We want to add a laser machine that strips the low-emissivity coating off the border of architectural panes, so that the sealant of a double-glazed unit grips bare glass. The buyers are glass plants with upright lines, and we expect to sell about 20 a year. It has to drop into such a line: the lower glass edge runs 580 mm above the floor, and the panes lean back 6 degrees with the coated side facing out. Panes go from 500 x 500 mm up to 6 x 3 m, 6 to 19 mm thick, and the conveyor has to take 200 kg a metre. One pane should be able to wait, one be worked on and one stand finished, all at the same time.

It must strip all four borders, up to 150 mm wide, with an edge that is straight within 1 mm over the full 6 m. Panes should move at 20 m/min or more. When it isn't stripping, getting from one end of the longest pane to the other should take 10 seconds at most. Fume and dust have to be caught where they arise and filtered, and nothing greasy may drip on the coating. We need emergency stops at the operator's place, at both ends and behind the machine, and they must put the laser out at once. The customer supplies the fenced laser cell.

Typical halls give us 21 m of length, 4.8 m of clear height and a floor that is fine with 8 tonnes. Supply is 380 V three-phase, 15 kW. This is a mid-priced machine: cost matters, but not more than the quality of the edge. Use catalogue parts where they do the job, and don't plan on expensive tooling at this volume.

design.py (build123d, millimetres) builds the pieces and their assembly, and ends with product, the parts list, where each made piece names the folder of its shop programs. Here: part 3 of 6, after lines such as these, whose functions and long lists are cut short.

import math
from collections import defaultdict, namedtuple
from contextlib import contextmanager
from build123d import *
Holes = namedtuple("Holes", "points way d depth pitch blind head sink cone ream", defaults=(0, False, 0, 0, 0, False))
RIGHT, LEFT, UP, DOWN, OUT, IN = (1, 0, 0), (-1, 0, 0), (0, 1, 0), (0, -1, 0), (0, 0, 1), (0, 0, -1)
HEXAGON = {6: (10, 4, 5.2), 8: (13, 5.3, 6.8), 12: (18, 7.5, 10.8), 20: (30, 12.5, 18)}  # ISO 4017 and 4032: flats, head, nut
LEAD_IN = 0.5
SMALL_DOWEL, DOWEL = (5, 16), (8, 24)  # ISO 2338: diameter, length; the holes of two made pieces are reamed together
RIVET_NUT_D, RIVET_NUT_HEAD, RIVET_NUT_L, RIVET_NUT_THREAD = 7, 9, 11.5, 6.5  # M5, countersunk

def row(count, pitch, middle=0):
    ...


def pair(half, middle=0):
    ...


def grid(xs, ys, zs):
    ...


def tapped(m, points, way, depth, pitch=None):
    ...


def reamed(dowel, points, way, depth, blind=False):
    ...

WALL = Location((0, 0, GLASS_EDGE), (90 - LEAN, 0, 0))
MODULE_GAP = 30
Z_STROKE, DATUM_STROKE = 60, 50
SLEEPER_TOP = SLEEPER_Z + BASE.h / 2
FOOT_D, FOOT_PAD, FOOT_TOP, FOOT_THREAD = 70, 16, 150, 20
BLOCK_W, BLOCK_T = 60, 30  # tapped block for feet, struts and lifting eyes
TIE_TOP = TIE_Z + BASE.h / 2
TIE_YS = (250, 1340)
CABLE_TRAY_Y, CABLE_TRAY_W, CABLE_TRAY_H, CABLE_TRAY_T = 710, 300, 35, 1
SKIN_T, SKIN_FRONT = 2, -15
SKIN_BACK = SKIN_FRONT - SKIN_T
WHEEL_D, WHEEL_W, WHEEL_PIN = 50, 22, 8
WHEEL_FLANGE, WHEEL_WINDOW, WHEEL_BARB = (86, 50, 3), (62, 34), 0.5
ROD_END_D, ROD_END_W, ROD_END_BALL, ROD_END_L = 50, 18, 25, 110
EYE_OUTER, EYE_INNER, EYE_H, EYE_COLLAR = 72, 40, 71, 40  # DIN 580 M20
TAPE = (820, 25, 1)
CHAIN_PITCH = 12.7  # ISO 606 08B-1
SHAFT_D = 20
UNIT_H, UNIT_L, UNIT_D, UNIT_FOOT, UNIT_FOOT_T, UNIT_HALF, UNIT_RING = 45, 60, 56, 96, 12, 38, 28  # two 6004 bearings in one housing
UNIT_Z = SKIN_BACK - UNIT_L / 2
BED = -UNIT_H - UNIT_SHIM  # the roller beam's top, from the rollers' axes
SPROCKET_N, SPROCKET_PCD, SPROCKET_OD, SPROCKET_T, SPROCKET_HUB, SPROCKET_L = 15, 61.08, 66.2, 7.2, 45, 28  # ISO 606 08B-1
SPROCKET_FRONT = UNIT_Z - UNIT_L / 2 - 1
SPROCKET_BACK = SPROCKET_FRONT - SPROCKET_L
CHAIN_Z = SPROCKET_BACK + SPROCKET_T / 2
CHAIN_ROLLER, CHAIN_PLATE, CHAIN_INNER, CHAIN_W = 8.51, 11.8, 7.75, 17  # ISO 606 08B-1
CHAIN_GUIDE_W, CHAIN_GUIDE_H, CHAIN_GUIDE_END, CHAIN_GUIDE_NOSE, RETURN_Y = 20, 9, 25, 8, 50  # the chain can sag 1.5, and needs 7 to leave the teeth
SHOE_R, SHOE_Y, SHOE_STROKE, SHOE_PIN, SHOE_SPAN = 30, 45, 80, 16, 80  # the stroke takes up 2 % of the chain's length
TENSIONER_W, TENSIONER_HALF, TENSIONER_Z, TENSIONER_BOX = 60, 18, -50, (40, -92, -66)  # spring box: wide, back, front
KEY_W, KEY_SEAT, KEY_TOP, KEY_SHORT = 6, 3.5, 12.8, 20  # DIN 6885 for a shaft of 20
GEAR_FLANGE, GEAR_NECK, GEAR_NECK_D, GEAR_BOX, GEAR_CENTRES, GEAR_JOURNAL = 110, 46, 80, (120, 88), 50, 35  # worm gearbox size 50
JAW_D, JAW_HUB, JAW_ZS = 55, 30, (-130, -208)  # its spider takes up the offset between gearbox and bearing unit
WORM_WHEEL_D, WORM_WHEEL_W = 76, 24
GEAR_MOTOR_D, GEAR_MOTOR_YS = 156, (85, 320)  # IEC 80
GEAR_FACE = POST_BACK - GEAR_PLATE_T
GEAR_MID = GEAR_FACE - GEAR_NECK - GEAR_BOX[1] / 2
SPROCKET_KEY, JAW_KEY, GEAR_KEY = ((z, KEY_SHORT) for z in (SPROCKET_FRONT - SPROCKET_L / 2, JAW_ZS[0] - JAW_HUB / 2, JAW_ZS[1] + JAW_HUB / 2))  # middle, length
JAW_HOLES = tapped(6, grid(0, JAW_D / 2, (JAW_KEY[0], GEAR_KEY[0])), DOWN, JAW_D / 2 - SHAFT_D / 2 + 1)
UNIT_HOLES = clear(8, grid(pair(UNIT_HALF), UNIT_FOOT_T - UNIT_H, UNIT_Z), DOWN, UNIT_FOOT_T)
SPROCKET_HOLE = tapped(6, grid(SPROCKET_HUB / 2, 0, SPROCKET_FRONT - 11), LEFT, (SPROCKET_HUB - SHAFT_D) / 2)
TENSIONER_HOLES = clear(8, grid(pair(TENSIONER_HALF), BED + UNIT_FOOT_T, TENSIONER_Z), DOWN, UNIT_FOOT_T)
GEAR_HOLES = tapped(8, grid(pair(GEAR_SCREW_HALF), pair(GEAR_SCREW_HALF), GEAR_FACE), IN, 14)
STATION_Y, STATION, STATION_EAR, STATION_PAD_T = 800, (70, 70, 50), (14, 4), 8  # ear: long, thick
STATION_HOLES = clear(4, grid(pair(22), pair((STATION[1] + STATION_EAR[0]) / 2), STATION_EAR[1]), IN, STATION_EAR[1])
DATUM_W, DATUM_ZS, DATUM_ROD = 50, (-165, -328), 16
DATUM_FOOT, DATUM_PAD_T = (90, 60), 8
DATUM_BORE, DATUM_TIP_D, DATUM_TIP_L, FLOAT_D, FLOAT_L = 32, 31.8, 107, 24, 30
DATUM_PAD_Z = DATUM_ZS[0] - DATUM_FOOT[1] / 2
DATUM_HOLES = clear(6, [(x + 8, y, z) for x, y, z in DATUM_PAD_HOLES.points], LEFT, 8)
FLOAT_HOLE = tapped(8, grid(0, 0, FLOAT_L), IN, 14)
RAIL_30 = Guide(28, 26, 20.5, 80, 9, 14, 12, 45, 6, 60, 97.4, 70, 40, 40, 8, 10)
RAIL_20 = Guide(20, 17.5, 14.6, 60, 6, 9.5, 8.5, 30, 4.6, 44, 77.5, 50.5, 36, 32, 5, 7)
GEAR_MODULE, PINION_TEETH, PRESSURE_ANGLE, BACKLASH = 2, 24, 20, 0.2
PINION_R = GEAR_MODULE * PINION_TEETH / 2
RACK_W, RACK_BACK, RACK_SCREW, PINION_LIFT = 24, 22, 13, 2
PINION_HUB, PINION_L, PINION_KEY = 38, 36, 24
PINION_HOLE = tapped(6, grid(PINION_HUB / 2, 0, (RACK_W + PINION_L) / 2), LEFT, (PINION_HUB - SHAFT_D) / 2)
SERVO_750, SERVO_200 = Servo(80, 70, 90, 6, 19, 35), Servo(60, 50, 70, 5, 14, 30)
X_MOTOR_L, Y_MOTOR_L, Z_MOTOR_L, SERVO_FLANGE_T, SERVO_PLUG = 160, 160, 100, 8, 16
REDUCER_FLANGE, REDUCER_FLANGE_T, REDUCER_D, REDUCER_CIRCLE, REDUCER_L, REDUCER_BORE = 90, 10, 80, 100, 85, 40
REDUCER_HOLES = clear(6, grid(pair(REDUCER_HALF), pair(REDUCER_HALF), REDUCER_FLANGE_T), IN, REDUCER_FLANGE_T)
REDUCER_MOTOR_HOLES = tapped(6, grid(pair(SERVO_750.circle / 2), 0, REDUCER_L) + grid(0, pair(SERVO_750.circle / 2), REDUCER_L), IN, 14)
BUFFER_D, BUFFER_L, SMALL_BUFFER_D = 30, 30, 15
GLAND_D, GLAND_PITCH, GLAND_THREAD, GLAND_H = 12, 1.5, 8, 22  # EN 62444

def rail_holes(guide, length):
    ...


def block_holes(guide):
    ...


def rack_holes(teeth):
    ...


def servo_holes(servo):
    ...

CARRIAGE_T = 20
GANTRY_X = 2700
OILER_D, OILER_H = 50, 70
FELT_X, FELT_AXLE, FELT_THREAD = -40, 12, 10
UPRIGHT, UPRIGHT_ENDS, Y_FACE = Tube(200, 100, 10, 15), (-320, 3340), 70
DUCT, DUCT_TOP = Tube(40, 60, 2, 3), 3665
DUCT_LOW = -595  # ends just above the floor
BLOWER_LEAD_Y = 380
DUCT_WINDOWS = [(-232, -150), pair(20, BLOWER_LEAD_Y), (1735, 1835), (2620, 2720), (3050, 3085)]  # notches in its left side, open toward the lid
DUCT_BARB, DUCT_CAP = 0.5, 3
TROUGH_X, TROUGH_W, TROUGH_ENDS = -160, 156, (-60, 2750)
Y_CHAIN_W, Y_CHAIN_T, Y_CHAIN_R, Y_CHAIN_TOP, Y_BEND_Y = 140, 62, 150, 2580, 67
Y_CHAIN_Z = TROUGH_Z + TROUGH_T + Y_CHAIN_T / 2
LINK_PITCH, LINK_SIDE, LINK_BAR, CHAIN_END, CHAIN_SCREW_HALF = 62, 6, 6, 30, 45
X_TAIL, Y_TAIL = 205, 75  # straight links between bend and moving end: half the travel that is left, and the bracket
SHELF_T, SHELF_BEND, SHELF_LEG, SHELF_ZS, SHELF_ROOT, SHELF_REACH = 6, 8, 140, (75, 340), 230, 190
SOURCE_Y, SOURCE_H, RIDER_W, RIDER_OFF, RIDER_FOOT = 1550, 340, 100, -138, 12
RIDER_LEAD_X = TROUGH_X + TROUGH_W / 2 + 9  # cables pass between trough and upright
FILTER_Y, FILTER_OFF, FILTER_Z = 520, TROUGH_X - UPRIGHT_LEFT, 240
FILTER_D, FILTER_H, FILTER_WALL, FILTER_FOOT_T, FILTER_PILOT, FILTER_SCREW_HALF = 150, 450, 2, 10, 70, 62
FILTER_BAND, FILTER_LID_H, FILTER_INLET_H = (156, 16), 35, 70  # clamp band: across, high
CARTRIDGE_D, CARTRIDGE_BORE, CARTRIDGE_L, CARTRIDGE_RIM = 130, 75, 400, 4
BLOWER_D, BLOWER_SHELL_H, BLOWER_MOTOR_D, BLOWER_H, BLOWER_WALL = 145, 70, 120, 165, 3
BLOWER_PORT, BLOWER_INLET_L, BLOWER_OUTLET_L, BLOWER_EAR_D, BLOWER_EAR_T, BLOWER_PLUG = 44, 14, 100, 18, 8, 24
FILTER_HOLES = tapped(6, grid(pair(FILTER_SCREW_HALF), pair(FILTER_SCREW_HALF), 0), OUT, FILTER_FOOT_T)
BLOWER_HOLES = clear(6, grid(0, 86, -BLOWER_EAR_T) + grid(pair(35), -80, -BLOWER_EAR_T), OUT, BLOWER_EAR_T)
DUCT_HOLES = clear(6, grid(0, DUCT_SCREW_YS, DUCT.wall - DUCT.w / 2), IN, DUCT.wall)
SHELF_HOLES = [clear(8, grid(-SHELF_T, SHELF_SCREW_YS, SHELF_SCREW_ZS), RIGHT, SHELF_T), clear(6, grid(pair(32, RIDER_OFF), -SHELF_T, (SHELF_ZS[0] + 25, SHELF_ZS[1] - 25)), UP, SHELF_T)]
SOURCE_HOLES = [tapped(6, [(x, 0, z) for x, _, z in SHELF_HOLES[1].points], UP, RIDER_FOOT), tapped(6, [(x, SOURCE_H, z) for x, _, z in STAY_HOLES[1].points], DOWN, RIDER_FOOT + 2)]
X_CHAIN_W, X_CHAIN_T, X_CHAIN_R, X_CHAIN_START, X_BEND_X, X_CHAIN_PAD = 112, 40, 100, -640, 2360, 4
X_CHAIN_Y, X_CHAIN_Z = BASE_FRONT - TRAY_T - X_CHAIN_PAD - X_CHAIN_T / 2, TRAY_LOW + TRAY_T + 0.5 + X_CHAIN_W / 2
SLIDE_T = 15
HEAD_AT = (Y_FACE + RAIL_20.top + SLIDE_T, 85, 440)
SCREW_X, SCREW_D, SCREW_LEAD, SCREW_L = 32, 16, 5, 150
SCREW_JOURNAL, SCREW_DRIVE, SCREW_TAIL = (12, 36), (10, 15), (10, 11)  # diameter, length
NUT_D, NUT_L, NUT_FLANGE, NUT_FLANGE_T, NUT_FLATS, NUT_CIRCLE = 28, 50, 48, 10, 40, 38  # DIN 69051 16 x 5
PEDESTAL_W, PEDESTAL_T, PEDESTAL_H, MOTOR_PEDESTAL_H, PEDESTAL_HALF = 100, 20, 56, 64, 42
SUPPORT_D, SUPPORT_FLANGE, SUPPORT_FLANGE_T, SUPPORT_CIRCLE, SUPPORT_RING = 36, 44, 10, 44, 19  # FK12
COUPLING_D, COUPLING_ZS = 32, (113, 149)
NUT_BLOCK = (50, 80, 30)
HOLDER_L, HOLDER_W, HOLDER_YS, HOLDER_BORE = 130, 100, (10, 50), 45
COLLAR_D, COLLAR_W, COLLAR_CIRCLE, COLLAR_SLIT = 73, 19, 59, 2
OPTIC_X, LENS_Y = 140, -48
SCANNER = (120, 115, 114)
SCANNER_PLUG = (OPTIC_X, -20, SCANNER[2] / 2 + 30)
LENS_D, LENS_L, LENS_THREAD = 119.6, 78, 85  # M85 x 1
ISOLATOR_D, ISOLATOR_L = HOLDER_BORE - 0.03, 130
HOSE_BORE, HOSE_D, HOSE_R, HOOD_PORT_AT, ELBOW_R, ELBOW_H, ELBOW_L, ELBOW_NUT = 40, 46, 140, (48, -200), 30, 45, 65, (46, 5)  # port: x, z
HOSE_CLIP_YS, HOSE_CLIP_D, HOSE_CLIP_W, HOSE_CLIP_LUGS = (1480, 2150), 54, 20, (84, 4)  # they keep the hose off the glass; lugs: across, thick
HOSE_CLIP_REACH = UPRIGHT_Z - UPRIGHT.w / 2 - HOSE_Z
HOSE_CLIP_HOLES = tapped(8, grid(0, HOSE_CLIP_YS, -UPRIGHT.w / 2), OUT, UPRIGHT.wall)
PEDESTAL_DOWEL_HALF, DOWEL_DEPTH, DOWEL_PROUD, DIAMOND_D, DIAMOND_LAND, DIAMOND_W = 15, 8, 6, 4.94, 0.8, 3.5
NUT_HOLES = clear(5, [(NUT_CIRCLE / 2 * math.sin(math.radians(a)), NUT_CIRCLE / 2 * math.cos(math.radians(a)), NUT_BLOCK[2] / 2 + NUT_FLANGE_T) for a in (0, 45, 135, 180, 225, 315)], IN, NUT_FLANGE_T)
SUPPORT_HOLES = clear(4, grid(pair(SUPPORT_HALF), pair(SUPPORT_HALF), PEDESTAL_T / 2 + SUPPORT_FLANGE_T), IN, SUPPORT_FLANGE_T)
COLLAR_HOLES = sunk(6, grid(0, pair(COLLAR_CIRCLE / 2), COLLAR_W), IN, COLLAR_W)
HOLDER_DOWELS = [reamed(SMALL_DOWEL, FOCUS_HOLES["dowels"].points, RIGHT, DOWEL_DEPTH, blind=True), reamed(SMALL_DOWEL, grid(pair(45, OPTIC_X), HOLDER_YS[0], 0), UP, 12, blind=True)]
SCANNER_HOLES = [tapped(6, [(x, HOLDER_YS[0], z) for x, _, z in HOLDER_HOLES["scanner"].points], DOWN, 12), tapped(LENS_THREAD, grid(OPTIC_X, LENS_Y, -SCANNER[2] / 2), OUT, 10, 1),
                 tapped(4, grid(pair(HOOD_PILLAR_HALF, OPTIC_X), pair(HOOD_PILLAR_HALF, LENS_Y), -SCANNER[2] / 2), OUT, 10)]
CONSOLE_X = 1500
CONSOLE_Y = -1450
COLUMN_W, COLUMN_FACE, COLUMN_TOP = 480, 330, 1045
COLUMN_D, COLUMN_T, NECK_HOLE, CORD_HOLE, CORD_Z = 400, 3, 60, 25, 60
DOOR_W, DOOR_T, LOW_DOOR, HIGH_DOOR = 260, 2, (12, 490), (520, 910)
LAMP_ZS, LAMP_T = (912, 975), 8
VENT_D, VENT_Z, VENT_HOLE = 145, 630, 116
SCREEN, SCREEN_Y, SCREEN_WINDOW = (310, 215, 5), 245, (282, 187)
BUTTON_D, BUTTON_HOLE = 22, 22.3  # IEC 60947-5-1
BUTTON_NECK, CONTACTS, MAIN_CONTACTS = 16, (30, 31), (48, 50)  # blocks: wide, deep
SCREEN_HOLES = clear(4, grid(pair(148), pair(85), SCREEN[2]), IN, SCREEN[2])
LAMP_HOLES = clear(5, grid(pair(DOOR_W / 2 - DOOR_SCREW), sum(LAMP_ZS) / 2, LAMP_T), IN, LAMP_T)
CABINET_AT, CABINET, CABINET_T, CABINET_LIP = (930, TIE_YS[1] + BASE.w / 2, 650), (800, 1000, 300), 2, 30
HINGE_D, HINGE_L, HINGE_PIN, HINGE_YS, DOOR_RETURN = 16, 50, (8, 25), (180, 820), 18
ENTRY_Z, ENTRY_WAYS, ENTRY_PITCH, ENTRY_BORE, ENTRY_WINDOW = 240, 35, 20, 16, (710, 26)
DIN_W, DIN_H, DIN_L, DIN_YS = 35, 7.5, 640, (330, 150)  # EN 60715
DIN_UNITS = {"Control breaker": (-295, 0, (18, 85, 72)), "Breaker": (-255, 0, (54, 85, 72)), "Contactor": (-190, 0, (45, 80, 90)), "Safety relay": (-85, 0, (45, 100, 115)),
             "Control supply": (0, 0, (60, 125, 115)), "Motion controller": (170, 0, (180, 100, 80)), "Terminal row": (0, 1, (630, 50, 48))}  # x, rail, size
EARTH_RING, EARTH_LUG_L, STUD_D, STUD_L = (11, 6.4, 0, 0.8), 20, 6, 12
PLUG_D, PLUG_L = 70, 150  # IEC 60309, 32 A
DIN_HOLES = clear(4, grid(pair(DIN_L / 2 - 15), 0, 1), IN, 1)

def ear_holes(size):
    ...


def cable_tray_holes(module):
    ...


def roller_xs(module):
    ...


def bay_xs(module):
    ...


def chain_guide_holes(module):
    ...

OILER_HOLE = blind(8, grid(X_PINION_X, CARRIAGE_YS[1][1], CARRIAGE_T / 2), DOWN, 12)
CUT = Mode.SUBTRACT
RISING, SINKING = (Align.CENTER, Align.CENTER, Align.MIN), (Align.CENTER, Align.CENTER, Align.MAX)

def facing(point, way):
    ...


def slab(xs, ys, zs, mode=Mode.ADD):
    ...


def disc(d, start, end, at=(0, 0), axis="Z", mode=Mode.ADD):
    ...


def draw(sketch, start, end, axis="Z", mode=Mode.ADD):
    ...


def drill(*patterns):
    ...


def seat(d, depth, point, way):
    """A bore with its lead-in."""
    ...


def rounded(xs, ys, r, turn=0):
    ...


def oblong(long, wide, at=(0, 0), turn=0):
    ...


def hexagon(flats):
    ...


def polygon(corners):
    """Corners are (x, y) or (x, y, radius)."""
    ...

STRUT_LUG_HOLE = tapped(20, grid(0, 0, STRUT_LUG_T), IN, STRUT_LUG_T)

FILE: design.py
def make_hinge_pin():
    with BuildPart() as half:
        disc(HINGE_D - 1, -HINGE_L, 0)
        disc(HINGE_PIN[0], 0, HINGE_PIN[1])
        draw(polygon([(-4, 0), (-4, DOOR_RETURN / 2 + 2), (-HINGE_D / 2 - 2 * CABINET_T, DOOR_RETURN / 2 + 2), (-HINGE_D / 2 - 2 * CABINET_T, DOOR_RETURN + 4), (4, DOOR_RETURN + 4), (4, 0)]), -HINGE_L, 0)
    return half.part


def make_hinge_socket():
    with BuildPart() as half:
        disc(HINGE_D - 1, 0, HINGE_L)
        slab((-HINGE_D / 2, 0), pair(4), (0, HINGE_L))
        disc(HINGE_PIN[0] + 0.1, 0, HINGE_PIN[1] + 1, mode=CUT)
    return half.part


def make_dowel(d, length):
    with BuildPart() as dowel:
        disc(d, 0, length)
        chamfer(dowel.edges().filter_by(GeomType.CIRCLE), LEAD_IN)
    return dowel.part


def make_diamond_pin():
    """Relieved toward the round dowel: the distance of the scanner's two holes may be 0.15 off either way."""
    d, length = SMALL_DOWEL
    relief = [(DIAMOND_LAND / 2, -DIAMOND_D / 2), (d, -d / 2), (d, d / 2), (DIAMOND_LAND / 2, DIAMOND_D / 2), (DIAMOND_W / 2, 0)]
    with BuildPart() as pin:
        disc(d, DOWEL_PROUD - length, 0)
        disc(DIAMOND_D, 0, DOWEL_PROUD)
        rims = pin.edges().filter_by(GeomType.CIRCLE).sort_by(Axis.Z)
        chamfer([rims[0], rims[-1]], LEAD_IN)
        for side in (1, -1):
            draw(polygon([(side * x, side * y) for x, y in relief]), 0, DOWEL_PROUD, mode=CUT)
    return pin.part


def make_cable_gland():
    with BuildPart() as gland:
        disc(GLAND_D, -GLAND_THREAD, GLAND_H)
        draw(hexagon(15), 0, 3.5)
        disc(16.8, 5.5, GLAND_H)
        chamfer(gland.edges().sort_by(Axis.Z)[-1], 2.5)
        disc(4.2, -GLAND_THREAD, GLAND_H, mode=CUT)
    return gland.part


def make_key(length):
    with BuildPart() as key:
        draw(oblong(length, KEY_W, turn=90), SHAFT_D / 2 - KEY_SEAT, SHAFT_D / 2 - KEY_SEAT + KEY_W, "X")
    return key.part


def make_ring(outside, bore, start, end):
    with BuildPart() as ring:
        disc(outside, start, end)
        disc(bore, start, end, mode=CUT)
    return ring.part


def make_levelling_foot():
    with BuildPart() as foot:
        revolve(Plane.XZ * polygon([(0, 0), (FOOT_D / 2, 0), (FOOT_D / 2, FOOT_PAD / 2), (FOOT_THREAD, FOOT_PAD), (0, FOOT_PAD)]), Axis.Z)
        draw(hexagon(HEXAGON[FOOT_THREAD][0]), FOOT_PAD, 2 * FOOT_PAD)
        disc(FOOT_THREAD, FOOT_PAD, FOOT_TOP)
    return foot.part


def make_lifting_eye():
    wire = (EYE_OUTER - EYE_INNER) / 2
    with BuildPart() as eye:
        disc(FOOT_THREAD, -BLOCK_T, 0)
        Cone(EYE_COLLAR / 2, 0.7 * wire, 0.7 * wire, align=RISING)
        with Locations(Location((0, 0, EYE_H - EYE_OUTER / 2 + 2), (90, 0, 0))):
            Torus((EYE_OUTER - wire) / 2, wire / 2)
    return eye.part


def make_rod_end():
    with BuildPart() as end:
        disc(ROD_END_D, *pair(ROD_END_W / 2), axis="X")
        disc(0.6 * ROD_END_D, *pair(ROD_END_BALL / 2), axis="X")
        disc(FOOT_THREAD, 0.4 * ROD_END_D, ROD_END_L)
        disc(STRUT_LUG_HOLE.d + 0.1, *pair(ROD_END_BALL / 2), axis="X", mode=CUT)
    return end.part


def make_buffer(d, thread, stud):
    with BuildPart() as buffer:
        disc(d, 0, BUFFER_L)
        fillet(buffer.edges().sort_by(Axis.Z)[-1], d / 10)
        disc(thread, -stud, 0)
    return buffer.part


def make_grommet(hole, bore, lip, wall):
    with BuildPart() as grommet:
        disc(lip, 0, 1.5)
        disc(hole, -wall, 0)
        disc(hole + 1.2, -wall - 1, -wall)
        disc(bore, -wall - 1, 1.5, mode=CUT)
    return grommet.part


def make_foam_tape():
    with BuildPart() as tape:
        Box(*TAPE, align=RISING)
    return tape.part


def make_earth_lug():
    outside, bore, _, thick = EARTH_RING
    with BuildPart() as lug:
        disc(outside, 0, thick)
        slab((-EARTH_LUG_L, 0), pair(bore / 2), (0, thick))
        disc(bore, -EARTH_LUG_L, -EARTH_LUG_L / 2, (0, (bore + thick) / 2), "X")
        disc(bore, 0, thick, mode=CUT)
    return lug.part


def make_pillar(d, flats, length):
    with BuildPart() as pillar:
        draw(hexagon(flats), 0, length)
        disc(d, -2 * d, 0)
        disc(d, length - 2 * d, length, mode=CUT)
    return pillar.part


# ---- Bought conveyor parts
def make_wheel_housing():
    (long, high, thick), (wide, tall) = WHEEL_FLANGE, WHEEL_WINDOW
    axle = (-WHEEL_D / 2, 0)
    with BuildPart() as housing:
        draw(oblong(long, high), SKIN_FRONT, SKIN_FRONT + thick)
        slab(pair(wide / 2 - 0.2), pair(tall / 2 - 0.2), (-WHEEL_D / 2 - WHEEL_PIN, SKIN_FRONT))
        slab(pair(wide / 2 + WHEEL_BARB), pair(tall / 4), (SKIN_BACK - 2, SKIN_BACK))
        slab(pair(wide / 2 - 2), pair(WHEEL_W / 2 + 0.5), (-WHEEL_D, 0), CUT)
        disc(WHEEL_PIN + 0.1, *pair(tall / 2), axle, "Y", CUT)
    return housing.part


def make_wall_wheel():
    with BuildPart() as wheel:
        disc(WHEEL_D, *pair(WHEEL_W / 2), (-WHEEL_D / 2, 0), "Y")
        disc(WHEEL_PIN, *pair(WHEEL_WINDOW[1] / 2 - 1), (-WHEEL_D / 2, 0), "Y")
    return wheel.part


def make_bearing_unit_housing():
    ends = pair(UNIT_L / 2, UNIT_Z)
    with BuildPart() as housing:
        slab(pair(UNIT_FOOT / 2), (-UNIT_H, UNIT_FOOT_T - UNIT_H), ends)
        slab(pair(UNIT_D / 2), (-UNIT_H, 0), ends)
        disc(UNIT_D, *ends)
        disc(UNIT_RING + 0.1, *ends, mode=CUT)
        drill(UNIT_HOLES)
    return housing.part


def keyed_bore(start, end):
    disc(SHAFT_D, start, end, mode=CUT)
    slab((0, KEY_TOP), pair(KEY_W / 2), (start, end), CUT)


def make_sprocket():
    with BuildPart() as sprocket:
        with BuildSketch(Plane.XY.offset(SPROCKET_BACK)):
            Circle(SPROCKET_OD / 2)
            with PolarLocations(SPROCKET_PCD / 2, SPROCKET_N):
                Circle(CHAIN_ROLLER / 2, mode=CUT)
        extrude(amount=SPROCKET_T)
        disc(SPROCKET_HUB, SPROCKET_BACK, SPROCKET_FRONT)
        keyed_bore(SPROCKET_BACK, SPROCKET_FRONT)
        drill(SPROCKET_HOLE)
    return sprocket.part


def chain_loop(module, off=0):
    """All that lies inside the chain's pitch line, or inside a line that runs so far outside it."""
    xs, half = roller_xs(module), CHAIN_PLATE / 2
    wheels = [(Vector(x, y), r + off) for x, y, r in (  # driven sprocket, sprung shoe, fixed shoe, the return guide's nose, last sprocket
        (xs[0], 0, SPROCKET_PCD / 2), (bay_xs(module)[0], SHOE_Y, SHOE_R + half), (bay_xs(module)[0] + SHOE_SPAN, RETURN_Y + CHAIN_PLATE + SHOE_R, -SHOE_R - half),
        (xs[-2] + CHAIN_GUIDE_END - CHAIN_GUIDE_NOSE, RETURN_Y - CHAIN_GUIDE_NOSE, CHAIN_GUIDE_NOSE + half), (xs[-1], 0, SPROCKET_PCD / 2))]
    runs = []
    for (a, r), (b, s) in zip(wheels, wheels[1:] + wheels[:1]):
        outward = (b - a).normalized().rotate(Axis.Z, math.degrees(math.acos((r - s) / (b - a).length)))
        runs.append((a + outward * r, b + outward * s))
    with BuildSketch() as loop:
        with BuildLine():
            for (start, end), (onward, _) in zip(runs, runs[1:] + runs[:1]):
                Line(start, end)
                TangentArc(end, onward, tangent=end - start)
        make_face()
    return loop.sketch


def chain_name(module):
    return f"roller chain 08B-1, simplex, {2 * round(chain_loop(module).wire().length / CHAIN_PITCH / 2)} pitches"


def make_chain(module):
    with BuildPart() as chain:
        draw(chain_loop(module, CHAIN_PLATE / 2), *pair(CHAIN_W / 2, CHAIN_Z))
        draw(chain_loop(module, -CHAIN_PLATE / 2), *pair(CHAIN_W / 2, CHAIN_Z), mode=CUT)
        draw(chain_loop(module, (SPROCKET_OD - SPROCKET_PCD) / 2 + 0.05), *pair(CHAIN_INNER / 2, CHAIN_Z), mode=CUT)
    return chain.part


def make_chain_guide(module):
    end = roller_xs(module)[-2] + CHAIN_GUIDE_END
    with BuildPart() as guide:
        draw(polygon([(-end, 0), (end, 0), (end, CHAIN_GUIDE_H, CHAIN_GUIDE_NOSE), (-end, CHAIN_GUIDE_H, CHAIN_GUIDE_NOSE)]), *pair(CHAIN_GUIDE_W / 2))
        drill(chain_guide_holes(module))
    return guide.part


def make_chain_tensioner():
    wide, back, front = TENSIONER_BOX
    fixed = RETURN_Y + CHAIN_PLATE + SHOE_R
    with BuildPart() as tensioner:
        slab(pair(TENSIONER_W / 2), (BED, BED + UNIT_FOOT_T), (back, TENSIONER_Z + 12))
        slab(pair(wide / 2), (BED, SHOE_Y + SHOE_STROKE + SHOE_PIN), (back, front))
        slab((0, SHOE_SPAN), pair(SHOE_R / 2, fixed), (back, front))
        disc(2 * SHOE_R, CHAIN_Z - CHAIN_W / 2, front, (SHOE_SPAN, fixed))
        draw(oblong(SHOE_STROKE + SHOE_PIN, SHOE_PIN, (0, SHOE_Y + SHOE_STROKE / 2), 90), back, front, mode=CUT)
        drill(TENSIONER_HOLES)
    return tensioner.part


def make_tensioner_shoe():  # the spring in the box pushes it up its slot, but it has no joint
    _, back, front = TENSIONER_BOX
    with BuildPart() as shoe:
        disc(2 * SHOE_R, CHAIN_Z - CHAIN_W / 2, back, (0, SHOE_Y))
        disc(SHOE_PIN - 0.1, back, front, (0, SHOE_Y))
        disc(SHOE_PIN + 8, front, front + 3, (0, SHOE_Y))
    return shoe.part


GEAR_TERMINALS = (GEAR_CENTRES, GEAR_MOTOR_YS[0] + 20, GEAR_MID - GEAR_MOTOR_D / 2 - 25)


def make_gearmotor():
    half, deep = GEAR_BOX[0] / 2, pair(GEAR_BOX[1] / 2, GEAR_MID)
    axis, (low, top) = (GEAR_MID, GEAR_CENTRES), GEAR_MOTOR_YS
    x, y, z = GEAR_TERMINALS
    with BuildPart() as motor:
        draw(rounded(pair(GEAR_FLANGE / 2), pair(GEAR_FLANGE / 2), 15), GEAR_FACE - 14, GEAR_FACE)
        disc(GEAR_NECK_D, deep[1], GEAR_FACE)
        draw(rounded((-half, GEAR_CENTRES + 34), pair(half), 10), *deep)
        disc(GEAR_BOX[0], half, low, axis, "Y")
        with BuildSketch(Plane.ZX.offset(low)):  # the ribbed stator
            with Locations(axis):
                Circle(GEAR_MOTOR_D / 2 - 10)
                with PolarLocations(GEAR_MOTOR_D / 2 - 8, 20):
                    Rectangle(12, 4)
        extrude(amount=top - low - 70)
        disc(GEAR_MOTOR_D, top - 70, top, axis, "Y")  # fan cowl
        disc(58, top, top + 40, axis, "Y")  # encoder
        slab(pair(42, x), (y, y + 84), (z - 20, z + 42))  # terminal box
        disc(GEAR_JOURNAL + 0.1, deep[0] + 4, GEAR_FACE, mode=CUT)
        disc(WORM_WHEEL_D + 1, *pair(WORM_WHEEL_W / 2 + 0.05, GEAR_MID), mode=CUT)
        drill(GEAR_HOLES)
    return motor.part


def make_gearmotor_shaft():
    with BuildPart() as shaft:
        disc(GEAR_JOURNAL, GEAR_MID - GEAR_BOX[1] / 2 + 5, GEAR_FACE)
        disc(WORM_WHEEL_D, *pair(WORM_WHEEL_W / 2, GEAR_MID))
        disc(SHAFT_D, GEAR_FACE, JAW_ZS[1] + JAW_HUB)
        draw(oblong(KEY_SHORT, KEY_W, (0, GEAR_KEY[0]), 90), SHAFT_D / 2 - KEY_SEAT, SHAFT_D, "X", CUT)
    return shaft.part


def make_jaw_coupling():
    front, back = JAW_ZS
    with BuildPart() as coupling:
        disc(JAW_D, front, front - JAW_HUB)
        disc(JAW_D - 2, front, back)  # jaws and spider
        disc(JAW_D, back, back + JAW_HUB)
        keyed_bore(back, front)
        drill(JAW_HOLES)
    return coupling.part


def make_datum_actuator():
    with BuildPart() as case:
        draw(rounded(pair(DATUM_W / 2), pair(DATUM_W / 2), 5), *DATUM_ZS[::-1])
        slab((-DATUM_W / 2, DATUM_HOLES.depth - DATUM_W / 2), pair(DATUM_FOOT[0] / 2), pair(DATUM_FOOT[1] / 2, DATUM_PAD_Z))
        disc(DATUM_ROD + 0.1, DATUM_ZS[0] - 2 * DATUM_STROKE, DATUM_ZS[0], mode=CUT)
        disc(DATUM_ROD + 8.1, DATUM_ZS[0] - 2 * DATUM_STROKE, DATUM_ZS[0] - DATUM_STROKE + 10, mode=CUT)
        drill(DATUM_HOLES)
    return case.part


DATUM_ROD_HOLE = tapped(8, grid(0, 0, DATUM_ZS[0] + 4), IN, 16)


def make_datum_rod():
    back = DATUM_ZS[0] - 2 * DATUM_STROKE
    with BuildPart() as rod:
        disc(DATUM_ROD, back, DATUM_ROD_HOLE.points[0][2])
        disc(DATUM_ROD + 8, back, back + 10)
        drill(DATUM_ROD_HOLE)
    return rod.part


def make_floating_joint():  # its stud floats in its case, but has no joint
    with BuildPart() as coupler:
        disc(FLOAT_HOLE.d, -12, 0)
        draw(hexagon(HEXAGON[8][0]), 0, 6)
        disc(FLOAT_D, 6, FLOAT_L)
        drill(FLOAT_HOLE)
    return coupler.part


def make_stop_station():
    (wide, high, deep), (ear, thick) = STATION, STATION_EAR
    with BuildPart() as box:
        draw(rounded(pair(wide / 2), pair(high / 2 + ear), 4), 0, thick)
        draw(rounded(pair(wide / 2), pair(high / 2), 6), 0, deep)
        disc(29.5, deep, deep + 11)
        disc(16, -high / 2 - GLAND_H, -high / 2, (deep / 2, 0), "Y")  # gland
        disc(14.1, deep - 10, deep + 11, mode=CUT)
        drill(STATION_HOLES)
    return box.part


def make_barrel_sensor(d, length, bezel=0):
    """Its face looks along z."""
    with BuildPart() as sensor:
        disc(d, -length, 0)
        if bezel:
            disc(d + 6, 0, bezel)
        else:
            disc(d - 3, -0.5, 0, mode=CUT)
    return sensor.part


# ---- Bought guides, racks and servo drives
def rail_section(guide, play=0):
    w, n, h = guide.width / 2 + play, guide.waist / 2 + play, guide.high
    half = [(w, -play), (w, h * 0.45), (n, h * 0.58), (n, h * 0.68), (w, h * 0.8), (w, h + play)]
    return polygon(half + [(-y, z) for y, z in half[::-1]])


def make_rail(guide, length):
    with BuildPart() as rail:
        draw(rail_section(guide), *pair(length / 2), "X")
        drill(rail_holes(guide, length))
    return rail.part


def make_guide_block(guide):
    with BuildPart() as block:
        slab(pair(guide.steel / 2), pair(guide.wide / 2), (guide.gap, guide.top))
        slab(pair(guide.long / 2), pair(guide.wide / 2 - 1), (guide.gap, guide.top - 1.5))  # end caps with wipers
        draw(rail_section(guide, 0.15), *pair(guide.long / 2), "X", CUT)
        drill(block_holes(guide))
    return block.part


def make_rack(teeth):
    pitch, slope = math.pi * GEAR_MODULE, math.tan(math.radians(PRESSURE_ANGLE))
    flank = [(pitch / 4 - BACKLASH / 2 - y * slope, y) for y in (GEAR_MODULE, -1.25 * GEAR_MODULE)]
    tooth, end = [(-x, y) for x, y in flank[::-1]] + flank, teeth * pitch / 2
    root, rim = flank[1][1], -2 * GEAR_MODULE
    outline = [(-end, rim), (-end, root), *[(at + x, y) for at in row(teeth, pitch) for x, y in tooth], (end, root), (end, rim)]
    with BuildPart() as rack:
        slab(pair(end), (-RACK_BACK, rim), (0, RACK_W))
        drill(rack_holes(teeth))
        extrude(Face(Wire.make_polygon(outline[::-1])), amount=RACK_W, dir=OUT, clean=False)
    return rack.part


def pinion_outline():
    base, angle = PINION_R * math.cos(math.radians(PRESSURE_ANGLE)), math.radians(PRESSURE_ANGLE)

    def flank(r, side):
        roll = math.acos(min(base / r, 1))
        half = math.pi / 2 / PINION_TEETH + math.tan(angle) - angle - math.tan(roll) + roll
        return r * math.cos(half), side * r * math.sin(half)

    root, tip = PINION_R - 1.25 * GEAR_MODULE, PINION_R + GEAR_MODULE
    with BuildSketch() as tooth:
        with BuildLine():
            for side in (-1, 1):
                ThreePointArc(flank(base, side), flank(PINION_R, side), flank(tip, side))
            Line(flank(tip, -1), flank(tip, 1))
            Polyline(flank(base, -1), flank(root - 1, -1), flank(root - 1, 1), flank(base, 1))
        make_face()
    with BuildSketch() as outline:
        Circle(root)
        with PolarLocations(0, PINION_TEETH):
            add(tooth.sketch)
    return outline.sketch


def make_pinion():
    with BuildPart() as pinion:
        draw(pinion_outline(), 0, RACK_W)
        disc(PINION_HUB, RACK_W, PINION_L)
        keyed_bore(0, PINION_L)
        drill(PINION_HOLE)
    return pinion.part


def make_felt_pinion():
    with BuildPart() as felt:
        draw(pinion_outline(), 2, RACK_W)
        disc(FELT_AXLE + 0.1, 0, RACK_W, mode=CUT)
    return felt.part


FELT_SHOULDER = RAIL_30.top - PINION_LIFT


def make_felt_axle():
    with BuildPart() as axle:
        disc(FELT_AXLE + 6, 0, 1.9)
        disc(FELT_AXLE, 0, FELT_SHOULDER)
        draw(hexagon(17), RACK_W + 0.1, FELT_SHOULDER)
        disc(FELT_THREAD, FELT_SHOULDER, FELT_SHOULDER + CARRIAGE_T)
        disc(3, RACK_W / 2, FELT_SHOULDER + CARRIAGE_T, mode=CUT)  # the grease comes through it
        disc(2, *pair(FELT_AXLE), (0, RACK_W / 2 + 2), "X", CUT)
    return axle.part


def make_rack_oiler():
    r = OILER_D / 2
    with BuildPart() as oiler:
        revolve(Plane.XZ * polygon([(0, 0), (r / 3, 0), (r / 3, 6), (r, 14), (r, OILER_H, r - 5), (0, OILER_H)]), Axis.Z)
        disc(OILER_HOLE.d, -10, 0)
    return oiler.part


def make_reducer_case():
    half = SERVO_750.flange / 2
    with BuildPart() as case:
        draw(rounded(pair(REDUCER_FLANGE / 2), pair(REDUCER_FLANGE / 2), 8), 0, REDUCER_FLANGE_T)
        disc(REDUCER_D - 0.04, -3, REDUCER_L - 20)
        draw(rounded(pair(half), pair(half), 8, 45), REDUCER_L - 20, REDUCER_L)
        disc(SERVO_750.pilot, REDUCER_L - 4, REDUCER_L, mode=CUT)
        disc(REDUCER_BORE + 0.1, 0, REDUCER_L - 6, mode=CUT)
        disc(SHAFT_D + 5.1, -3, REDUCER_L, mode=CUT)
        drill(REDUCER_HOLES, REDUCER_MOTOR_HOLES)
    return case.part


def make_reducer_output(reach):
    with BuildPart() as output:
        disc(REDUCER_BORE, 0.1, REDUCER_L / 2)
        disc(SHAFT_D + 5, PINION_L - reach, 0.1)
        disc(SHAFT_D + 0.012, -reach, PINION_L - reach)  # k6
        draw(oblong(KEY_SHORT, KEY_W, (0, PINION_KEY - reach), 90), SHAFT_D / 2 - KEY_SEAT, SHAFT_D, "X", CUT)
    return output.part


def make_reducer_input():
    with BuildPart() as hub:
        disc(REDUCER_BORE, REDUCER_L / 2 + 0.2, REDUCER_L - 6.1)
        disc(SERVO_750.shaft, REDUCER_L - SERVO_750.reach - 1, REDUCER_L, mode=CUT)
    return hub.part


def servo_plug(servo, length):
    return servo.flange / 2 + SERVO_PLUG, 0, length - 30


def make_servo_case(servo, length):
    half, corner = servo.flange / 2, 0.3 * servo.flange
    side = [(half, corner - half), (half, half - corner), (half - corner, half), (corner - half, half)]
    with BuildPart() as case:
        draw(rounded(pair(half), pair(half), 5), 0, SERVO_FLANGE_T)
        disc(servo.pilot - 0.04, -3, 0)
        draw(polygon(side + [(-x, -y) for x, y in side]), SERVO_FLANGE_T, length - 14)
        disc(0.85 * servo.flange, length - 14, length)  # encoder cap
        slab((half, half + SERVO_PLUG), pair(11), pair(13, servo_plug(servo, length)[2]))  # keyed plug for power, brake and encoder
        disc(0.55 * servo.flange + 1, 14, length - 34, mode=CUT)
        disc(servo.shaft + 0.1, -3, length - 20, mode=CUT)
        drill(servo_holes(servo))
        for x, y, _ in servo_holes(servo).points:
            disc(2 * servo.screw, SERVO_FLANGE_T, length, (x, y), mode=CUT)
    return case.part


def make_servo_rotor(servo, length):
    with BuildPart() as rotor:
        disc(servo.shaft, -servo.reach, length - 20.2)
        disc(0.55 * servo.flange, 14.2, length - 34.2)
    return rotor.part


def make_ball_screw():
    end = SCREW_L / 2
    with BuildPart() as screw:
        disc(SCREW_D, -end, end)
        disc(SCREW_TAIL[0] + 0.004, -end - SCREW_TAIL[1], -end)  # k5
        disc(SCREW_JOURNAL[0], end, end + SCREW_JOURNAL[1])
        disc(SCREW_DRIVE[0], end, end + SCREW_JOURNAL[1] + SCREW_DRIVE[1])
    return screw.part


def make_ball_nut():
    face = NUT_BLOCK[2] / 2 + NUT_FLANGE_T
    with BuildPart() as nut:
        disc(NUT_FLANGE, face - NUT_FLANGE_T, face)
        slab(pair(NUT_FLATS / 2), pair(NUT_FLANGE), pair(NUT_L), Mode.INTERSECT)
        disc(NUT_D - 0.04, face - NUT_L, face)
        disc(SCREW_D + 0.1, face - NUT_L, face, mode=CUT)
        drill(NUT_HOLES)
    return nut.part


def make_screw_support():
    face = PEDESTAL_T / 2
    with BuildPart() as support:
        disc(SUPPORT_D - 0.04, -face, face)
        draw(rounded(pair(SUPPORT_FLANGE / 2), pair(SUPPORT_FLANGE / 2), 4), face, face + SUPPORT_FLANGE_T)
        disc(SUPPORT_RING + 0.1, -face, face + SUPPORT_FLANGE_T, mode=CUT)
        disc(SUPPORT_RING + 4.1, *pair(8.05), mode=CUT)
        drill(SUPPORT_HOLES)
    return support.part


def make_screw_support_rings():
    with BuildPart() as rings:
        disc(SUPPORT_RING, -PEDESTAL_T / 2, SCREW_JOURNAL[1] - PEDESTAL_T / 2)  # collars and lock nut
        disc(SUPPORT_RING + 4, *pair(8))
        disc(SCREW_JOURNAL[0], *pair(SCREW_JOURNAL[1]), mode=CUT)
    return rings.part


def make_coupling():
    middle = sum(COUPLING_ZS) / 2
    with BuildPart() as coupling:
        disc(COUPLING_D, *COUPLING_ZS)
        disc(COUPLING_D, *pair(4, middle), mode=CUT)
        disc(COUPLING_D - 6, *pair(4, middle))
        disc(SCREW_DRIVE[0], COUPLING_ZS[0], middle, mode=CUT)
        disc(SERVO_200.shaft, middle, COUPLING_ZS[1], mode=CUT)
    return coupling.part


# An energy chain is drawn as its resting run and its bend, which travels with the moving end
X_RUN, Y_RUN = X_BEND_X - X_CHAIN_START, Y_CHAIN_TOP - Y_BEND_Y
X_RUN_HOLES = tapped(6, grid(85 - X_RUN, -X_CHAIN_T / 2 - X_CHAIN_PAD, pair(30)), UP, LINK_BAR + X_CHAIN_PAD)
Y_RUN_HOLES = tapped(6, grid(85 - Y_RUN, -Y_CHAIN_T / 2, pair(CHAIN_SCREW_HALF)), UP, LINK_BAR)
X_BEND_HOLES = tapped(6, grid(CHAIN_END / 2 - X_TAIL, pair(9, 2 * X_CHAIN_R), -X_CHAIN_W / 2), OUT, LINK_SIDE)
Y_BEND_HOLES = tapped(5, grid(CHAIN_END / 2 - Y_TAIL, 2 * Y_CHAIN_R + Y_CHAIN_T / 2, pair(CHAIN_SCREW_HALF)), DOWN, LINK_BAR)


def make_chain_run(length, wide, thick, r, holes):
    tail, inside = math.sqrt(2 * r * thick), pair(wide / 2 - LINK_SIDE)
    with BuildPart() as run:
        slab((-length, tail), pair(thick / 2), pair(wide / 2))
        slab((-length, tail), pair(thick / 2 - LINK_BAR), inside, CUT)
        slab((-LINK_PITCH, tail), (0, thick), inside, CUT)
        with Locations([(-k * LINK_PITCH, 0) for k in range(2, int(length // LINK_PITCH) - 1)]):
            Box(LINK_PITCH / 8, thick, wide - 2 * LINK_SIDE, mode=CUT)
        x, y, _ = holes.points[0]
        slab(pair(CHAIN_END / 2, x), (y, y + holes.depth), inside)  # end bracket
        drill(holes)
    return run.part


def make_chain_bend(tail, wide, thick, r, holes):
    with BuildPart() as bend:
        for half, side, mode in ((thick / 2, wide / 2, Mode.ADD), (thick / 2 - LINK_BAR, wide / 2 - LINK_SIDE, CUT)):
            revolve(Plane.YZ * polygon([(-half, -side), (half, -side), (half, side), (-half, side)]), Axis((0, r, 0), OUT), 180, mode=mode)
            slab((-tail, 0), pair(half, 2 * r), pair(side), mode)
        with Locations((0, r)):
            with PolarLocations(r, 5, -30, 130):
                Box(2 * thick, LINK_PITCH / 8, wide - 2 * LINK_SIDE, mode=CUT)
        split(bisect_by=Plane.ZX.offset(thick / 2 + 0.5))
        drill(holes)
    return bend.part


# ---- Bought optics and extraction
def make_scanner():
    wide, high, deep = SCANNER
    with BuildPart() as scanner:
        draw(rounded(pair(deep / 2), pair(wide / 2, OPTIC_X), 6), HOLDER_YS[0] - high, HOLDER_YS[0], "Y")
        slab(pair(27, OPTIC_X), pair(8, SCANNER_PLUG[1]), (deep / 2, SCANNER_PLUG[2]))  # D-sub plug, XY2-100
        disc(14, LENS_Y, HOLDER_YS[0], (0, OPTIC_X), "Y", CUT)  # beam inlet
        disc(50, -deep / 2, 20, (OPTIC_X, LENS_Y), mode=CUT)  # mirror chamber
        drill(*SCANNER_HOLES, reamed(SMALL_DOWEL, HOLDER_DOWELS[1].points, DOWN, DOWEL_DEPTH))
    return scanner.part


def make_lens():
    with BuildPart() as lens:
        disc(LENS_THREAD, 0, 8)
        disc(LENS_D, -LENS_L, 0)
        disc(LENS_D - 12, -LENS_L, 5 - LENS_L, mode=CUT)
    return lens.part


def make_lens_window():
    with BuildPart() as window:
        disc(LENS_D - 12, 2 - LENS_L, 5 - LENS_L)
    return window.part


def make_output_head():
    with BuildPart() as head:
        disc(ISOLATOR_D, 0, ISOLATOR_L)
        chamfer(head.edges().filter_by(GeomType.CIRCLE), 1)
        with Locations((0, 0, ISOLATOR_L)):
            Cone(10, 5, 25, align=RISING)
    return head.part


def make_laser_source():
    """Its case stands on four feet, and has two fans in its side."""
    with BuildPart() as case:
        draw(rounded(SHELF_ZS, pair(RIDER_W / 2, RIDER_OFF), 5), RIDER_FOOT, SOURCE_H, "Y")
        for x, _, z in SHELF_HOLES[1].points:
            disc(25, 0, RIDER_FOOT, (z, x), "Y")
        for y in pair(SOURCE_H / 5, SOURCE_H / 2):
            disc(110, RIDER_OFF - RIDER_W / 2, RIDER_OFF - RIDER_W / 2 + 4, (y, sum(SHELF_ZS) / 2), "X", CUT)
        drill(*SOURCE_HOLES)
    return case.part

def make_filter_housing():
    with BuildPart() as housing:
        draw(rounded(pair(FILTER_D / 2 + 1), pair(FILTER_D / 2 + 1), 12), 0, FILTER_FOOT_T)
        disc(FILTER_D, 0, FILTER_H)
        disc(FILTER_PILOT, 1 - SHELF_T, 0)
        chamfer(housing.edges().sort_by(Axis.Z)[0], 2 * LEAD_IN)
        disc(FILTER_D - 2 * FILTER_WALL, FILTER_FOOT_T, FILTER_H, mode=CUT)
        seat(BLOWER_PORT + 1, FILTER_FOOT_T + SHELF_T, (0, 0, 1 - SHELF_T), OUT)  # without its lip seal
        drill(FILTER_HOLES)
    return housing.part


def make_filter_cartridge():  # it hangs by its rim gasket; without its pleats
    with BuildPart() as cartridge:
        disc(FILTER_D - 1, 0, CARTRIDGE_RIM)
        disc(CARTRIDGE_D, -CARTRIDGE_L, 0)
        disc(CARTRIDGE_BORE, CARTRIDGE_RIM - CARTRIDGE_L, CARTRIDGE_RIM, mode=CUT)
    return cartridge.part


def make_filter_lid():
    (band, high), r, neck, wall = FILTER_BAND, FILTER_D / 2, HOSE_BORE / 2, FILTER_WALL
    with BuildPart() as lid:
        revolve(Plane.XZ * polygon([(r, -high / 2), (band / 2, -high / 2), (band / 2, high / 2), (CARTRIDGE_D / 2, high / 2), (neck, FILTER_LID_H), (neck, FILTER_INLET_H),
                                    (neck - wall, FILTER_INLET_H), (neck - wall, FILTER_LID_H - wall), (CARTRIDGE_D / 2, CARTRIDGE_RIM), (r, CARTRIDGE_RIM)]), Axis.Z)
        slab(pair(25), (r + 1, r + 14), pair(high / 2 - 1))  # the band's toggle
    return lid.part


def make_blower():
    r, wall, plug = BLOWER_D / 2, BLOWER_WALL, BLOWER_LEAD_Y - FILTER_Y + SHELF_T
    outlet = (-BLOWER_SHELL_H / 2, r - wall - BLOWER_PORT / 2)
    with BuildPart() as blower:
        disc(BLOWER_D, -BLOWER_SHELL_H, 0)
        fillet(blower.edges().sort_by(Axis.Z)[0], 2 * wall)
        disc(BLOWER_MOTOR_D, -BLOWER_H, -BLOWER_SHELL_H)  # motor and its driver
        disc(BLOWER_PORT, 0, BLOWER_INLET_L)
        chamfer(blower.edges().sort_by(Axis.Z)[-1], 2 * LEAD_IN)
        disc(BLOWER_PORT, 0, BLOWER_OUTLET_L, outlet, "Y")
        for x, y, _ in BLOWER_HOLES.points:
            draw(oblong(3 * BLOWER_EAR_D, BLOWER_EAR_D, (x, y - math.copysign(BLOWER_EAR_D, y)), 90), -BLOWER_EAR_T, 0)
        slab((0, RIDER_LEAD_X - TROUGH_X + BLOWER_PLUG / 2), pair(BLOWER_PLUG / 2), pair(BLOWER_PLUG / 2, plug))  # keyed plug
        disc(BLOWER_D - 2 * wall, 2 * wall - BLOWER_SHELL_H, -wall, mode=CUT)  # without its impellers
        disc(BLOWER_PORT - 2 * wall, -wall, BLOWER_INLET_L, mode=CUT)
        disc(BLOWER_PORT - 2 * wall, 0, BLOWER_OUTLET_L, outlet, "Y", CUT)
        for z in pair(7, outlet[0]):  # finger guard
            slab(pair(BLOWER_PORT / 2 - 2.5, outlet[1]), (BLOWER_OUTLET_L - wall, BLOWER_OUTLET_L), pair(1.5, z))
        drill(BLOWER_HOLES)
    return blower.part


def make_clamp_collar():  # without the screw across its slit
    with BuildPart() as collar:
        disc(COLLAR_D, 0, COLLAR_W)
        disc(ISOLATOR_D, 0, COLLAR_W, mode=CUT)
        slab((0, COLLAR_D), pair(COLLAR_SLIT / 2), (0, COLLAR_W), CUT)
        drill(COLLAR_HOLES)
    return collar.part


def make_hose_tail():
    knee, bore = ELBOW_H - ELBOW_R, HOSE_BORE - 4
    with BuildPart() as tail:
        draw(hexagon(ELBOW_NUT[0]), 0, ELBOW_NUT[1])
        for d, mode in ((HOSE_BORE, Mode.ADD), (bore, CUT)):
            disc(d, -10, knee, mode=mode)
            with BuildSketch(Plane.XY.offset(knee)):
                Circle(d / 2)
            revolve(axis=Axis((ELBOW_R, 0, knee), UP), revolution_arc=90, mode=mode)
            disc(d, ELBOW_R, ELBOW_L, (0, ELBOW_H), "X", mode)
    return tail.part


def make_hose_clip():
    across, thick = HOSE_CLIP_LUGS
    with BuildPart() as clip:
        disc(HOSE_CLIP_HOLES.d, -UPRIGHT.wall, HOSE_CLIP_REACH)
        disc(HOSE_CLIP_D, *pair(HOSE_CLIP_W / 2), (HOSE_CLIP_REACH, 0), "Y")
        slab(pair(across / 2), pair(HOSE_CLIP_W / 2), pair(thick / 2, HOSE_CLIP_REACH))
        disc(HOSE_D, *pair(HOSE_CLIP_W / 2), (HOSE_CLIP_REACH, 0), "Y", CUT)
    return clip.part


# ---- Bought controls
def make_panel_computer():
    with BuildPart() as computer:
        draw(rounded(pair(SCREEN[0] / 2), pair(SCREEN[1] / 2), 5), 0, SCREEN[2])
        slab(pair(SCREEN[0] / 2 - 18), pair(SCREEN[1] / 2 - 14), (SCREEN[2] - 1, SCREEN[2]), CUT)
        slab(pair(SCREEN_WINDOW[0] / 2 - 1), pair(SCREEN_WINDOW[1] / 2 - 1), (-55, 0))
        drill(SCREEN_HOLES)
    return computer.part


def button_spigot(mode=Mode.ADD):
    disc(BUTTON_D - 4, -BUTTON_NECK - 6, -BUTTON_NECK, mode=mode)
    disc(BUTTON_D - 3, -BUTTON_NECK - 6, -BUTTON_NECK - 4, mode=mode)


def make_button_body():
    with BuildPart() as body:
        disc(29.5, 0, 11)
        disc(BUTTON_D, -BUTTON_NECK, 0)
        button_spigot()
        disc(14.1, -BUTTON_NECK - 6, 11, mode=CUT)
    return body.part


def make_contact_block(wide, deep):
    with BuildPart() as block:
        draw(rounded(pair(wide / 2), pair(wide / 2), 2), -BUTTON_NECK - deep, -BUTTON_NECK)
        button_spigot(CUT)
    return block.part


def make_button_head(d, high, grip=0):
    with BuildPart() as head:
        disc(d, 11.1, 11 + high)
        fillet(head.edges().sort_by(Axis.Z)[-1], high / 3)
        disc(14, -1, 11.1)
        if grip:
            slab(pair(grip / 2), pair(0.45 * d), (11 + high / 2, 29 + high))
    return head.part


def make_status_lamp():
    with BuildPart() as lamp:
        draw(rounded(pair(DOOR_W / 2), LAMP_ZS, 4), 0, LAMP_T)
        drill(LAMP_HOLES)
    return lamp.part


def make_filter_fan():
    with BuildPart() as fan:
        disc(VENT_D, 0, 8)
        chamfer(fan.edges().sort_by(Axis.Z)[-1], 3)
        disc(VENT_HOLE - 0.4, -45, 0)
        disc(VENT_HOLE + 1, -DOOR_T - 2, -DOOR_T)
        disc(VENT_HOLE - 3, -45, 0, mode=CUT)
        for y in row(7, 13):
            slab(pair(math.sqrt((VENT_HOLE / 2 - 6) ** 2 - y ** 2)), pair(2.5, y), (0, 8), CUT)
        disc(40, -40, 0)  # motor
    return fan.part


def make_panel_unit(size):
    """A servo drive, inverter or supply: a back plate with two ears, a finned sink and a case with its plugs."""
    wide, high, deep = size
    with BuildPart() as unit:
        slab(pair(wide / 2), pair(high / 2 + 18), (0, 4))
        for x in row(int(wide // 9), 9):
            slab(pair(1.5, x), pair(high / 2), (4, 40))
        slab(pair(wide / 2), pair(high / 2), (40, deep - 12))
        for y in pair(high / 4):
            slab(pair(11), pair(high / 6, y), (deep - 12, deep))
        drill(ear_holes(size))
    return unit.part


def make_din_rail():
    with BuildPart() as rail:
        slab(pair(DIN_L / 2), pair(13.5), (0, DIN_H))
        slab(pair(DIN_L / 2), pair(DIN_W / 2), (DIN_H - 1, DIN_H))
        slab(pair(DIN_L / 2), pair(12.5), (1, DIN_H), CUT)
        drill(DIN_HOLES)
    return rail.part


def make_din_unit(name):
    wide, high, deep = DIN_UNITS[name][2]
    with BuildPart() as unit:
        slab(pair(wide / 2), pair(high / 2), (DIN_H, 0.7 * deep))
        slab(pair(wide / 2), pair(0.28 * high), (DIN_H, deep))
        slab(pair(wide / 2), pair(DIN_W / 2 + 1.5), (DIN_H - 3, DIN_H))  # spring clip
        slab(pair(wide / 2), pair(DIN_W / 2), (DIN_H - 1, DIN_H), CUT)
        slab(pair(wide / 2), pair(DIN_W / 2 - 0.4), (0, DIN_H), CUT)
    return unit.part


def make_cable_tray(module):
    ends = pair(module.width / 2)
    with BuildPart() as tray:
        slab(ends, pair(CABLE_TRAY_W / 2, CABLE_TRAY_Y), (SLEEPER_TOP, SLEEPER_TOP + CABLE_TRAY_H))
        slab(ends, pair(CABLE_TRAY_W / 2 - CABLE_TRAY_T, CABLE_TRAY_Y), (SLEEPER_TOP + CABLE_TRAY_T, SLEEPER_TOP + CABLE_TRAY_H), CUT)
        drill(cable_tray_holes(module))
    return tray.part


def make_cable_duct():
    (back, front), inner, ends = pair(DUCT.w / 2), DUCT.h / 2 - DUCT.wall, (DUCT_LOW + DUCT_CAP, DUCT_TOP - DUCT_CAP)
    with BuildPart() as duct:
        slab(pair(DUCT.h / 2), (DUCT_LOW, DUCT_TOP), (back, front - DUCT.wall))
        slab(pair(inner), ends, (back + DUCT.wall, front), CUT)
        slab(pair(inner + DUCT_BARB), ends, (front - 4.5, front - 3.5), CUT)
        for window in DUCT_WINDOWS:
            slab((-DUCT.h, 0), window, (back + 2 * DUCT.wall, front), CUT)
        drill(DUCT_HOLES)
    return duct.part


def make_duct_lid():
    front, inner, ends = DUCT.w / 2, DUCT.h / 2 - DUCT.wall, (DUCT_LOW + 2 * DUCT_CAP, DUCT_TOP - 2 * DUCT_CAP)
    with BuildPart() as lid:
        slab(pair(DUCT.h / 2), (DUCT_LOW, DUCT_TOP), (front - DUCT.wall, front))
        slab(pair(inner), ends, (front - 4.5, front))
        slab(pair(inner + DUCT_BARB), ends, (front - 4.5, front - 3.5))
        slab(pair(inner - 1), ends, (0, front - DUCT.wall), CUT)
    return lid.part


def make_mains_plug():
    with BuildPart() as plug:
        Cone(PLUG_D / 4, PLUG_D / 2, PLUG_L / 3, align=RISING)
        disc(PLUG_D, PLUG_L / 3, 0.7 * PLUG_L)
        disc(PLUG_D - 7, 0.7 * PLUG_L, PLUG_L)
        disc(PLUG_D - 15, 0.7 * PLUG_L, PLUG_L, mode=CUT)
        with Locations((0, 0, 0.7 * PLUG_L)):
            with PolarLocations(15, 5):
                Cylinder(3, PLUG_L / 4, align=RISING)
    return plug.part


def make_cable_entry():
    long, wide = ENTRY_WINDOW
    with BuildPart() as entry:
        slab(pair(long / 2 + 6), pair(wide / 2 + 6), (0, 12))
        slab(pair(long / 2), pair(wide / 2), (-CABINET_T, 0))
        slab(pair(long / 2), pair(wide / 2 + 0.6), (-CABINET_T - 2, -CABINET_T))
        drill(Holes(grid(row(ENTRY_WAYS, ENTRY_PITCH), 0, 12), IN, ENTRY_BORE, 14 + CABINET_T))
    return entry.part


# ---- Where each copy sits, what it moves with, how it is joined and when it goes in
PLACES, BODIES, JOINS, STEPS = defaultdict(list), defaultdict(list, frame=[]), [], [[]]
JOINTS, COUPLES, DRIVES, STOPS, CABLES, MOTOR_FACES = [], [], [], [], [], {}
FLOOR = Location()
GANTRY = WALL * Pos(GANTRY_X, 0, 0)
HEAD = GANTRY * Pos(HEAD_AT)
CONSOLE = Pos(CONSOLE_X, CONSOLE_Y, 0)
PULT = CONSOLE * Pos(0, 0, COLUMN_TOP) * Rot(90, 0, 0)
COLUMN_FRONT = CONSOLE * Pos(0, -COLUMN_D / 2, 0) * Rot(90, 0, 0)
LOCKER = Plane(CABINET_AT, LEFT, UP).location
MAINS_PLUG = facing((CABINET_AT[0] + 550, CABINET_AT[1] + ENTRY_Z, PLUG_D / 2), RIGHT)
X_CHAIN = Pos(X_BEND_X, X_CHAIN_Y, X_CHAIN_Z) * Rot(180, 0, 0)
Y_CHAIN = GANTRY * Plane((TROUGH_X, Y_BEND_Y, Y_CHAIN_Z), DOWN, LEFT).location
X_REACH, Y_REACH = RAIL_30.top + CARRIAGE_T - PINION_LIFT, RAIL_20.top + SLIDE_T - PINION_LIFT


def spot(frame, point=(0, 0, 0)):
    return (frame * Pos(point)).position


def toward(frame, way):
    return spot(frame, way) - spot(frame)


def sideways(point):
    """A frame on a face that looks right, with its x up the wall."""
    return Plane(point, UP, RIGHT).location


FRONT, REAR, UPWARD, DOWNWARD = (toward(WALL, way) for way in (OUT, IN, UP, DOWN))


def lay(name, places, body="frame"):
    places = places if isinstance(places, list) else [places]
    copies = [f"{name}-{len(PLACES[name]) + k + 1}" for k in range(len(places))]
    PLACES[name] += places
    BODIES[body] += copies
    return copies


def step(copies, way, travel=100, then=None, **more):
    moves = {"path": [list(Vector(way) * travel), list(Vector(then) * 600)]} if then else {"from": list(way), "travel": travel}
    STEPS[-1].append({"put": copies, **moves, **more})
    return copies


def put(name, places, way, body="frame", travel=100, then=None):
    return step(lay(name, places, body), way, travel, then)


def steer(name, places, *moves):
    STEPS[-1].append({"put": lay(name, places), "path": [list(move) for move in moves]})


def join(these, those, how):
    """Pairs two lists of copies; the shorter one is spread evenly over the longer."""
    count = max(len(these), len(those))
    JOINS.extend([these[k * len(these) // count], those[k * len(those) // count], how] for k in range(count))
    return these


def pour(name, place, carriers, body="frame"):
    STEPS[-1].append({"put": join(lay(name, place, body), carriers, "glue"), "in_place": "poured"})


def heads(frames, holes):
    frames = frames if isinstance(frames, list) else [frames]
    return [frame * facing(Vector(point) + Vector(holes.way) * holes.sink, -Vector(holes.way)) for frame in frames for point in holes.points]


def screw(name, frames, holes, body="frame", then=None):
    places = heads(frames, holes)
    return put(name, places, toward(places[0], OUT), body, int(name.rpartition("x")[2]) + holes.sink + 1, then)


def rivet_nuts(frames, holes, carriers):
    places = heads(frames, holes)
    join(put("Rivet nut", places, toward(places[0], OUT), travel=RIVET_NUT_L + 1), carriers, "crimp")


def dowels(frames, holes, carriers, proud, body="frame"):
    """Driven into their carriers until they stand so far out."""
    d, length = DOWEL if holes.d == DOWEL[0] else SMALL_DOWEL
    places = [head * Pos(0, 0, proud - length) for head in heads(frames, holes)]
    join(put(f"Dowel {d}x{length}", places, toward(places[0], OUT), body, length + 1), carriers, "press")


@contextmanager
def group(name, way, travel=300, then=None):
    STEPS.append([])
    yield
    steps = STEPS.pop()
    STEPS[-1].append({"group": name, "steps": steps})
    step(["@" + name], way, travel, then)


def joint(name, kind, on, frame, way=OUT, **more):
    JOINTS.append({"name": name, "type": kind, "on": on, "moves": name, "at": list(spot(frame)), "axis": list(toward(frame, way)), **more})


def link_frames(x, module):
    return [Pos(x + (module.width + MODULE_GAP) / 2, y, TIE_TOP) for y in TIE_YS]
